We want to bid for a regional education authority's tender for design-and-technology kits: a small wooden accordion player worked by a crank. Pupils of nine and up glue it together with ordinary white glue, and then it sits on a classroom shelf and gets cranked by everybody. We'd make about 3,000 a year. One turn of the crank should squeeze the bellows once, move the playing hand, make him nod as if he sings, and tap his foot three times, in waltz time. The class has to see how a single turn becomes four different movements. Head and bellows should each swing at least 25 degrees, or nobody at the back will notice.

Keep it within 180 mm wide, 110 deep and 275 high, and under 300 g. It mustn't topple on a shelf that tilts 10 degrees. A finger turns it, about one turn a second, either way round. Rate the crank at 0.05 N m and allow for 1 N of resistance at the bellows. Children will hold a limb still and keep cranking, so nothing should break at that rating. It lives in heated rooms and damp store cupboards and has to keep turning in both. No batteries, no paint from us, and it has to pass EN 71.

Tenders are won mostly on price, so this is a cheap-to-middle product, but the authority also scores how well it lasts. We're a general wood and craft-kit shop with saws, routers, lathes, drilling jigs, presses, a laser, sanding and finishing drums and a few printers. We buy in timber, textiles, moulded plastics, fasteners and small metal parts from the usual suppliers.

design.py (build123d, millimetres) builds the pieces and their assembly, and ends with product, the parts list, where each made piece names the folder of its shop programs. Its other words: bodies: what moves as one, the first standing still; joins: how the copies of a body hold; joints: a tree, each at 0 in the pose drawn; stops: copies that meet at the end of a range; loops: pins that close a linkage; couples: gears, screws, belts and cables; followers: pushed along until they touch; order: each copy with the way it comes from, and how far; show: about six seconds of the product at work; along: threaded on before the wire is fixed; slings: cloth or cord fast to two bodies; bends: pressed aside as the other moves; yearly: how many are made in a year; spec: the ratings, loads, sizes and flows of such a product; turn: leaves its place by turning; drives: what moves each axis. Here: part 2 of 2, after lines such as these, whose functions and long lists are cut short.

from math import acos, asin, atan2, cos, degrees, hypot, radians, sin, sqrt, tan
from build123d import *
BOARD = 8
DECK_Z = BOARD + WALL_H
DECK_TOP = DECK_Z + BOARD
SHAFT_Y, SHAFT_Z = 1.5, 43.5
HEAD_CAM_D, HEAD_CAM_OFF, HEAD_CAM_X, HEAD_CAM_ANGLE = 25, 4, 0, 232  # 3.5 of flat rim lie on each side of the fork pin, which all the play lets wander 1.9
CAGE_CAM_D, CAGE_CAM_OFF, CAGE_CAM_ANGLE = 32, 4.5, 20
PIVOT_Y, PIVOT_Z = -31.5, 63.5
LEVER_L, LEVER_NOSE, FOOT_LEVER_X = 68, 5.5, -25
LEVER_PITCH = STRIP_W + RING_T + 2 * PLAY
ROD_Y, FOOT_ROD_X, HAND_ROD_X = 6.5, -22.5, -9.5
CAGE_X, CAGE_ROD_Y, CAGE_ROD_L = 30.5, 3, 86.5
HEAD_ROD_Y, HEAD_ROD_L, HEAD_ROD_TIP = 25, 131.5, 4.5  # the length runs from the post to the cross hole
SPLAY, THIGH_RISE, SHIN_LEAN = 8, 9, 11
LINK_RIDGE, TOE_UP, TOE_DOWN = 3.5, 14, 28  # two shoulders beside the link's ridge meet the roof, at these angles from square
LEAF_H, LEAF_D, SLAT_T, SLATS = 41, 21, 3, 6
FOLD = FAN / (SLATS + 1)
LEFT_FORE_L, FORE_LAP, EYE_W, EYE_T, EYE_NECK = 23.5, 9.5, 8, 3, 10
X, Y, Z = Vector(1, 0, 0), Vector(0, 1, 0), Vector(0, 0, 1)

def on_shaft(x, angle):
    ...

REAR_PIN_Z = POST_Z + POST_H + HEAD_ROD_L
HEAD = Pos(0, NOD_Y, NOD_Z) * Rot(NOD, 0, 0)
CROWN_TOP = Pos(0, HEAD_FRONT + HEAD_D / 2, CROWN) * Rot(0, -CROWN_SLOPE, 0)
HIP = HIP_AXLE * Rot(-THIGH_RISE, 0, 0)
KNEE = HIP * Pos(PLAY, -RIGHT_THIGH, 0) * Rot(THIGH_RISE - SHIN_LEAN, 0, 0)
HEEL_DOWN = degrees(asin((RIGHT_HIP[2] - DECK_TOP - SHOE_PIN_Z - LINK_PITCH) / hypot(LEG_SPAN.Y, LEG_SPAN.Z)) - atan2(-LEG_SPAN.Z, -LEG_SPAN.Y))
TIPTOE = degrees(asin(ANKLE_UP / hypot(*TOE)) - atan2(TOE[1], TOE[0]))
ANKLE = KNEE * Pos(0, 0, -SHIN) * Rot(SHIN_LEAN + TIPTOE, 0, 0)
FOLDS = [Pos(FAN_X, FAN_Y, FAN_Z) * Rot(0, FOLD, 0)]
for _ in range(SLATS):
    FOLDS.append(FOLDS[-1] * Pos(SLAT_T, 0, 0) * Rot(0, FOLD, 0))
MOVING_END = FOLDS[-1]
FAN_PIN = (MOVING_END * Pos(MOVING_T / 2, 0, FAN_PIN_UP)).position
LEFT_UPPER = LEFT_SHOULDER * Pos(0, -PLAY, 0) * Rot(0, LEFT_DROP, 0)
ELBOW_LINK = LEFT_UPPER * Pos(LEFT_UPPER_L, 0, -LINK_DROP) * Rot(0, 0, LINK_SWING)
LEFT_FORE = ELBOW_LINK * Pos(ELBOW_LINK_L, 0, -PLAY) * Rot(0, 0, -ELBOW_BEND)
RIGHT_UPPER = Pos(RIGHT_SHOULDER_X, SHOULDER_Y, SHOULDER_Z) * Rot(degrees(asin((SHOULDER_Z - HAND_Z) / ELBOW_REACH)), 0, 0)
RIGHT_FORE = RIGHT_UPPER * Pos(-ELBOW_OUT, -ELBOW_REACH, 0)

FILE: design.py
WOODS = {
    "pine": ["Floor", "Far wall", "Crank wall", "Deck", "Bench support", "Seat", "Crank web", "Lever", "Cage top bar", "Cage bottom bar",
             "Fork post", "Pelvis", "Torso", "Left shoe", "Right shoe", "Ankle link", "Stand", "Fixed end", "Keyboard", "Slat", "Moving end",
             "Hand block", "Right hand", "Left hand", "Face block", "Left cheek", "Right cheek", "Nose"],
    "beech": ["Boss", "Foot cam", "Hand cam", "Head cam", "Cage cam", "Collar", "Small collar", "Head rod", "Left thigh", "Left shin", "Right thigh",
              "Right shin", "Shoulder spacer", "Right upper arm", "Right forearm", "Left shoulder", "Left upper arm", "Elbow link", "Left forearm",
              "Washer", "Chin", "Eye", "Beret", "Rod end"],
    "bamboo": ["Peg", "Knee pin", "Elbow pin", "Cross pin", "Axle pin", "Camshaft", "Handle", "Pivot rod", "Foot rod", "Hand rod",
               "Bellows rod", "Forearm pin", "Wrist pin", "Cage tie"],
}
PIECES = {name: {"folder": name.lower().replace(" ", "_"), "material": wood, "finish": wood} for wood, names in WOODS.items() for name in names}
PIECES["Hinge tape"] = {"folder": "hinge_tape", "material": "fabric", "finish": "white fabric"}
PIECES["Long pin"] = {"folder": "long_pin", "material": "steel", "finish": "steel"}  # stainless, bought cut to length


def copies(name, first, last):
    return [f"{name}-{k}" for k in range(first, last + 1)]


def glued(base, *others):
    return [[other, base, "glue"] for other in others]


def pressed(pin, piece):
    return [[pin, piece, "press"]]


def pegged(a, b, first, last):
    """Two pieces glued face to face, with pegs between them."""
    return glued(a, b, *copies("Peg", first, last)) + glued(b, *copies("Peg", first, last))


def point(place):
    return list(place.position)


def way(place, direction):
    return list((place * Pos(direction)).position - place.position)


def hinge(name, on, moves, place, direction, travel, **more):
    return {"name": name, "type": "hinge", "on": on, "moves": moves, "at": point(place), "axis": way(place, direction), "range": travel, **more}


def push_rod(name, x, y, travel):
    return {"name": name, "type": "slide", "on": "frame", "moves": name, "at": [x, y, DECK_TOP], "axis": [0, 0, 1], "range": travel}


def put(names, direction, travel):
    return {"put": [names] if isinstance(names, str) else names, "from": list(direction), "travel": travel}


def group(name, first, *steps):
    return {"group": name, "steps": [{"put": [first]}, *steps]}


LEAVES = ["Fixed end-1", *copies("Slat", 1, SLATS), "Moving end-1"]
FAN_BODIES = ["frame", *[f"slat {k}" for k in range(1, SLATS + 1)], "moving end"]
HIP_IN, CROWN_UP = Vector(way(HIP, X)), Vector(way(HEAD * CROWN_TOP, Z))
ARM_UP, ARM_FRONT = Vector(way(LEFT_UPPER, Z)), Vector(way(RIGHT_UPPER, -Y))
FAN_OUT = Vector(way(MOVING_END, X))
HIP_STOP, KNEE_STOPS = -35.5, [-12, 15]
ANKLE_STOP = TOE_DOWN - SHIN_LEAN - TIPTOE  # the other way, the deck comes first unless the leg is lifted
FIRST_TAP, KNEE_BACK, KNEE_FORWARD = 45, -3.5, 1

product = {
    "name": "Wooden accordion player automaton",
    "yearly": 3000,
    "pieces": PIECES,
    "bodies": {
        "frame": ["Floor-1"],
        "crank": ["Camshaft-1", "Boss-1", "Boss-2", "Crank web-1", "Handle-1", "Foot cam-1", "Hand cam-1", "Head cam-1", "Cage cam-1"],
        "foot lever": ["Lever-1"],
        "foot rod": ["Foot rod-1"],
        "right thigh": ["Right thigh-1", "Knee pin-1", "Collar-6"],
        "right shin": ["Right shin-1", "Peg-23"],
        "right foot": ["Right shoe-1", "Ankle link-1", "Peg-24"],
        "hand lever": ["Lever-2"],
        "hand rod": ["Hand rod-1", "Hand block-1", "Right hand-1", "Peg-28"],
        "right upper arm": ["Right upper arm-1", "Elbow pin-1", "Collar-7"],
        "right forearm": ["Right forearm-1", "Elbow pin-2"],
        "head rod": ["Head rod-1", "Fork post-1", "Long pin-1", "Long pin-2", "Cross pin-5"],
        "head": ["Face block-1", "Left cheek-1", "Right cheek-1", "Nose-1", "Eye-1", "Eye-2", "Beret-1", "Cross pin-6"],
        "cage": ["Cage top bar-1", "Cage bottom bar-1", "Cage tie-1", "Cage tie-2", "Bellows rod-1", "Rod end-1"],
        **{f"slat {k}": [f"Slat-{k}"] for k in range(1, SLATS + 1)},
        "moving end": ["Moving end-1", "Cross pin-2", "Left hand-1", "Wrist pin-1"],
        "left upper arm": ["Left upper arm-1", "Forearm pin-1"],
        "elbow link": ["Elbow link-1", "Forearm pin-2"],
        "left forearm": ["Left forearm-1"],
    },
    "joins": [
        *pegged("Floor-1", "Far wall-1", 1, 2), *pegged("Floor-1", "Crank wall-1", 3, 4),
        *pegged("Deck-1", "Far wall-1", 5, 6), *pegged("Deck-1", "Crank wall-1", 7, 8),
        *pegged("Deck-1", "Bench support-1", 9, 10), *pegged("Deck-1", "Bench support-2", 11, 12),
        *pegged("Seat-1", "Bench support-1", 13, 14), *pegged("Seat-1", "Bench support-2", 15, 16),
        *pegged("Seat-1", "Pelvis-1", 17, 18), *pegged("Pelvis-1", "Torso-1", 19, 20), *pegged("Torso-1", "Fixed end-1", 25, 26),
        *glued("Camshaft-1", "Boss-1", "Boss-2", "Crank web-1", "Foot cam-1", "Hand cam-1", "Head cam-1", "Cage cam-1"),
        *glued("Crank web-1", "Handle-1", "Boss-2"),
        *glued("Pivot rod-1", "Far wall-1", "Crank wall-1", *copies("Collar", 1, 3)),
        *glued("Cage top bar-1", "Cage tie-1", "Cage tie-2", "Bellows rod-1"), *glued("Cage bottom bar-1", "Cage tie-1", "Cage tie-2"),
        *glued("Bellows rod-1", "Rod end-1"),
        *glued("Fork post-1", "Head rod-1"),
        *pressed("Long pin-1", "Fork post-1"), *pressed("Long pin-2", "Fork post-1"), *pressed("Long pin-2", "Head rod-1"),
        *glued("Cross pin-1", "Pelvis-1", "Collar-4", "Left thigh-1"),
        *pegged("Left thigh-1", "Left shin-1", 21, 21), *pegged("Left shin-1", "Left shoe-1", 22, 22), *glued("Deck-1", "Left shoe-1"),
        *glued("Axle pin-1", "Pelvis-1", "Washer-1", "Collar-5"), *glued("Knee pin-1", "Right thigh-1", "Collar-6"),
        *pressed("Peg-23", "Right shin-1"), *pegged("Right shoe-1", "Ankle link-1", 24, 24),
        *glued("Stand-1", "Seat-1", "Pelvis-1"), *glued("Fixed end-1", "Keyboard-1"),
        *glued("Hinge tape-1", "Stand-1", "Fixed end-1", f"Slat-{SLATS}", "Moving end-1"),
        *pressed("Cross pin-2", "Moving end-1"), *glued("Moving end-1", "Left hand-1", "Wrist pin-1"), *glued("Left hand-1", "Wrist pin-1"),
        *glued("Hand block-1", "Hand rod-1"), *pegged("Hand block-1", "Right hand-1", 28, 28),
        *glued("Axle pin-2", "Torso-1", "Shoulder spacer-1", "Small collar-1"),
        *glued("Elbow pin-1", "Right upper arm-1", "Collar-7"), *glued("Right forearm-1", "Elbow pin-2"),
        *glued("Left shoulder-1", "Torso-1", "Peg-27"), *glued("Peg-27", "Small collar-2"),
        *glued("Left upper arm-1", "Forearm pin-1"), *glued("Elbow link-1", "Forearm pin-2"),
        *glued("Cross pin-3", "Torso-1", "Chin-1"),
        *glued("Face block-1", "Left cheek-1", "Right cheek-1", "Nose-1", "Eye-1", "Eye-2", "Beret-1", "Cross pin-6"), *glued("Beret-1", "Cross pin-6"),
        *glued("Chin-1", "Cross pin-4"), *glued("Head rod-1", "Cross pin-5"),
    ],
    # The ranges of levers, rods, head, folds and arms are their strokes under the cams, with a margin; a finger can lift them further
    "joints": [
        {"name": "crank", "type": "hinge", "on": "frame", "moves": "crank", "at": [0, SHAFT_Y, SHAFT_Z], "axis": [1, 0, 0]},
        hinge("foot lever", "frame", "foot lever", Pos(FOOT_LEVER_X, PIVOT_Y, PIVOT_Z), X, [-9, 1.5]),
        push_rod("foot rod", FOOT_ROD_X, ROD_Y, [-6, 1]),
        hinge("right hip", "frame", "right thigh", HIP, X, [HIP_STOP, HEEL_DOWN - 0.05]),
        hinge("right knee", "right thigh", "right shin", KNEE, X, KNEE_STOPS, slack=True),
        hinge("right ankle", "right shin", "right foot", ANKLE, X, [-TIPTOE - HEEL_DOWN, ANKLE_STOP]),
        hinge("hand lever", "frame", "hand lever", Pos(FOOT_LEVER_X + LEVER_PITCH, PIVOT_Y, PIVOT_Z), X, [-8, 3.5]),
        push_rod("hand rod", HAND_ROD_X, ROD_Y, [-5.2, 2.3]),
        hinge("right shoulder", "frame", "right upper arm", RIGHT_UPPER, X, [-5, 10.5]),
        hinge("right elbow", "right upper arm", "right forearm", RIGHT_FORE, Y, [-2.5, 2.5], slack=True),
        {"name": "head rod", "type": "turn-slide", "on": "frame", "moves": "head rod", "at": [0, HEAD_ROD_Y, DECK_Z + BOARD / 2], "axis": [0, 0, 1], "about": [1, 0, 0],
         "range": {"slide": [-1, 7.3], "turn": [-0.5, 0.5]}},
        hinge("nod", "frame", "head", HEAD, X, [-5, 34]),
        push_rod("cage", CAGE_X, CAGE_ROD_Y, [-7.2, 3.1]),
        *[hinge(f"fold {k + 1}", FAN_BODIES[k], FAN_BODIES[k + 1], fold, Y, [-FOLD, 5], flexes="Hinge tape-1") for k, fold in enumerate(FOLDS)],
        hinge("left shoulder", "frame", "left upper arm", LEFT_UPPER, Y, [-11, 20]),
        hinge("left elbow", "left upper arm", "elbow link", ELBOW_LINK, Z, [-21, 5]),
        hinge("left forearm", "elbow link", "left forearm", LEFT_FORE, Z, [-10, 56]),
    ],
    "stops": [
        {"joint": "right hip", "at": HIP_STOP, "between": ["Right thigh-1", "Torso-1"]},
        *[{"joint": "right knee", "at": angle, "between": ["Right shin-1", "Right thigh-1"]} for angle in KNEE_STOPS],
        {"joint": "right ankle", "at": ANKLE_STOP, "between": ["Ankle link-1", "Right shin-1"]},
    ],
    "loops": [
        # weight takes up 1 mm here, in the bearings and in the rod end, so that the bellows works from 8 to 45 degrees
        {"between": ["cage", "crank"], "type": "slot", "at": point(on_shaft(CAGE_X, CAGE_CAM_ANGLE) * Pos(0, CAGE_CAM_OFF, 0)), "axis": [1, 0, 0], "along": [0, 1, 0]},
        {"between": ["head rod", "crank"], "type": "slot", "at": point(on_shaft(0, HEAD_CAM_ANGLE) * Pos(0, HEAD_CAM_OFF, 0)), "axis": [1, 0, 0], "along": [0, 1, 0]},
        {"between": ["head rod", "head"], "at": [0, HEAD_ROD_Y, REAR_PIN_Z], "axis": [1, 0, 0]},
        {"between": ["cage", "moving end"], "type": "slot", "at": list(FAN_PIN), "axis": [0, 1, 0], "along": [1, 0, 0]},
        {"between": ["left forearm", "moving end"], "at": point(LEFT_FORE * Pos(LEFT_FORE_L, 0, 0)), "axis": list(FAN_OUT)},
    ],
    "followers": [
        {"joint": "foot lever", "between": ["Lever-1", "Foot cam-1"], "toward": -1},
        {"joint": "foot rod", "between": ["Foot rod-1", "Lever-1"], "toward": -1},
        {"joint": "right hip", "between": ["Right thigh-1", "Foot rod-1"], "toward": 1},
        {"joint": "right ankle", "between": ["Right shoe-1", "Deck-1"], "toward": 1},
        {"joint": "hand lever", "between": ["Lever-2", "Hand cam-1"], "toward": -1},
        {"joint": "hand rod", "between": ["Hand rod-1", "Lever-2"], "toward": -1},
        # Elbow pin-2 is the right wrist's pin; it lies in the hand's slot, so the hand leads the arm both ways
        {"joint": "right shoulder", "between": ["Elbow pin-2", "Peg-28"], "toward": 1},
    ],
    # No gears: the seven folds are springs in a row, each as stiff as its moment is large, and open alike within a degree
    "couples": [{"follows": f"fold {k + 1}", "drive": "fold 1", "ratio": 1, "between": [LEAVES[k + 1], LEAVES[k]]} for k in range(1, SLATS + 1)],
    "slings": [["Hinge tape-1", "frame", "moving end"]],
    "bends": [["Hinge tape-1", slat] for slat in copies("Slat", 1, SLATS)],  # they are glued on it, and it bends between them
    "drives": [],  # turned by hand: no motor, board or cable
    "order": [
        {"put": ["Floor-1"]},
        put(copies("Peg", 1, 4), Z, 10),
        group("cage", "Cage bottom bar-1", put(["Cage tie-1", "Cage tie-2"], Z, 15), put("Cage top bar-1", Z, 15)),
        group("camshaft", "Camshaft-1", put("Boss-1", -X, 15)),  # flush with the shaft's end; against the wall, it is the datum for the cams
        group("works", "Far wall-1", put("@camshaft", -X, 130),
              put("Pivot rod-1", X, 25), put(["Foot cam-1", "Collar-1"], X, 105), put("Lever-1", X, 90), put("Collar-2", X, 80),
              put("Hand cam-1", X, 90), put("Lever-2", X, 75), put(["Collar-3", "Head cam-1"], X, 80), put("Cage cam-1", X, 50), put("@cage", X, 50),
              put("Crank wall-1", X, 30)),
        put("@works", Z, 15),
        put(copies("Peg", 5, 8), Z, 12), put("Deck-1", Z, 10),
        put("Boss-2", X, 20), put("Crank web-1", X, 10), put("Handle-1", X, 10),
        put(copies("Peg", 9, 12), Z, 10), put(["Bench support-1", "Bench support-2"], Z, 12), put(copies("Peg", 13, 16), Z, 12), put("Seat-1", Z, 10),
        put(["Foot rod-1", "Hand rod-1", "Bellows rod-1"], Z, 80),
        put(copies("Peg", 17, 18), Z, 10), put("Pelvis-1", Z, 12), put("Stand-1", Z, 20),
        group("left leg", "Left shoe-1", put("Peg-22", Z, 10), put("Left shin-1", Z, 12), put("Left thigh-1", -X, 15), put("Peg-21", X, 15)),
        put("@left leg", Z, 65), put("Collar-4", Z, 15), put("Cross pin-1", X, 25),
        # The pins of hip, knee, shoulders and head are glued first, and have set before what runs on them is slid on
        put("Axle pin-1", -HIP_IN, 10), put("Washer-1", -HIP_IN, 20),
        group("right thigh", "Right thigh-1", put("Knee pin-1", HIP_IN, 10)),
        group("right leg", "Right shoe-1", put("Ankle link-1", way(ANKLE, Z), 12), put("Peg-24", HIP_IN, 15), put("Right shin-1", way(KNEE, Z), 15),
              put("Peg-23", HIP_IN, 15), put("@right thigh", -HIP_IN, 20), put("Collar-6", HIP_IN, 8)),
        put("@right leg", -HIP_IN, 18), put("Collar-5", -HIP_IN, 10),
        put(copies("Peg", 19, 20), Z, 10), put("Torso-1", Z, 12),
        group("fork", "Fork post-1", put("Long pin-1", Y, 55)),
        group("head rod", "Head rod-1", put("Cross pin-5", X, 20)),
        put("@fork", Y, 65), put("@head rod", Z, 150), put("Long pin-2", Y, 55),
        group("bellows", "Hinge tape-1", *[put(f"Slat-{k + 1}", way(fold, Z), 10) for k, fold in enumerate(FOLDS[:-1])], put("Moving end-1", way(MOVING_END, Z), 10),
              put("Rod end-1", X, 15), put("Cross pin-2", -Y, 25)),
        put("@bellows", Z, 45),  # the rod end, squared by its fork and pin, is pushed home on the rod
        put(copies("Peg", 25, 26), -Y, 25), put("Fixed end-1", -Y, 25), put("Keyboard-1", Z, 45),
        put("Hand block-1", Z, 20), put("Peg-28", -Y, 15), put("Right hand-1", -Y, 10),
        put("Axle pin-2", -X, 12), put("Shoulder spacer-1", -X, 20), put("Right upper arm-1", -X, 20), put("Small collar-1", -X, 8),
        group("right forearm", "Right forearm-1", put("Elbow pin-2", X, 10)),
        put("@right forearm", -X, 12), put("Elbow pin-1", ARM_FRONT, 20), put("Collar-7", ARM_FRONT, 8),
        put("Left hand-1", FAN_OUT, 10),
        group("left arm", "Left shoulder-1", put("Peg-27", -Y, 10), put("Left upper arm-1", -Y, 12), put("Small collar-2", -Y, 8),
              put("Elbow link-1", -ARM_UP, 10), put("Forearm pin-1", -ARM_UP, 15),
              put("Left forearm-1", way(LEFT_FORE, X), 15), put("Forearm pin-2", -ARM_UP, 15)),
        put("@left arm", X, 25), put("Wrist pin-1", FAN_OUT, 25),
        group("chin", "Chin-1", put("Cross pin-4", X, 25)),
        group("head", "Face block-1", put("Right cheek-1", -X, 10), put("Nose-1", way(HEAD, -Y), 10), put(["Eye-1", "Eye-2"], way(HEAD, -Y), 10),
              put("Cross pin-6", CROWN_UP, 10), put("Beret-1", CROWN_UP, 20)),
        # The cheeks close over both pins dry, and square the chin to the fork, which is centred on its cam before the neck's glue sets
        put("Cross pin-3", Z, 15), put("@chin", Z, 10), put("@head", -X, 25), put("Left cheek-1", X, 15),
    ],
    "show": [{"move": {"crank": FIRST_TAP + 60 * k, "right knee": (KNEE_BACK, KNEE_FORWARD)[k % 2]}, "seconds": 1 / 3, "steady": True} for k in range(18)],
    "spec": {
        "size": [150, None, 250],
        "grams": 240,
        "work": [{"drive": "crank", "by": "finger", "out": "cage", "travel": 2 * CAGE_CAM_OFF, "newtons": 1}],
        "loads": [{"joint": "crank", "newton_metres": 0.05}],
    },
}
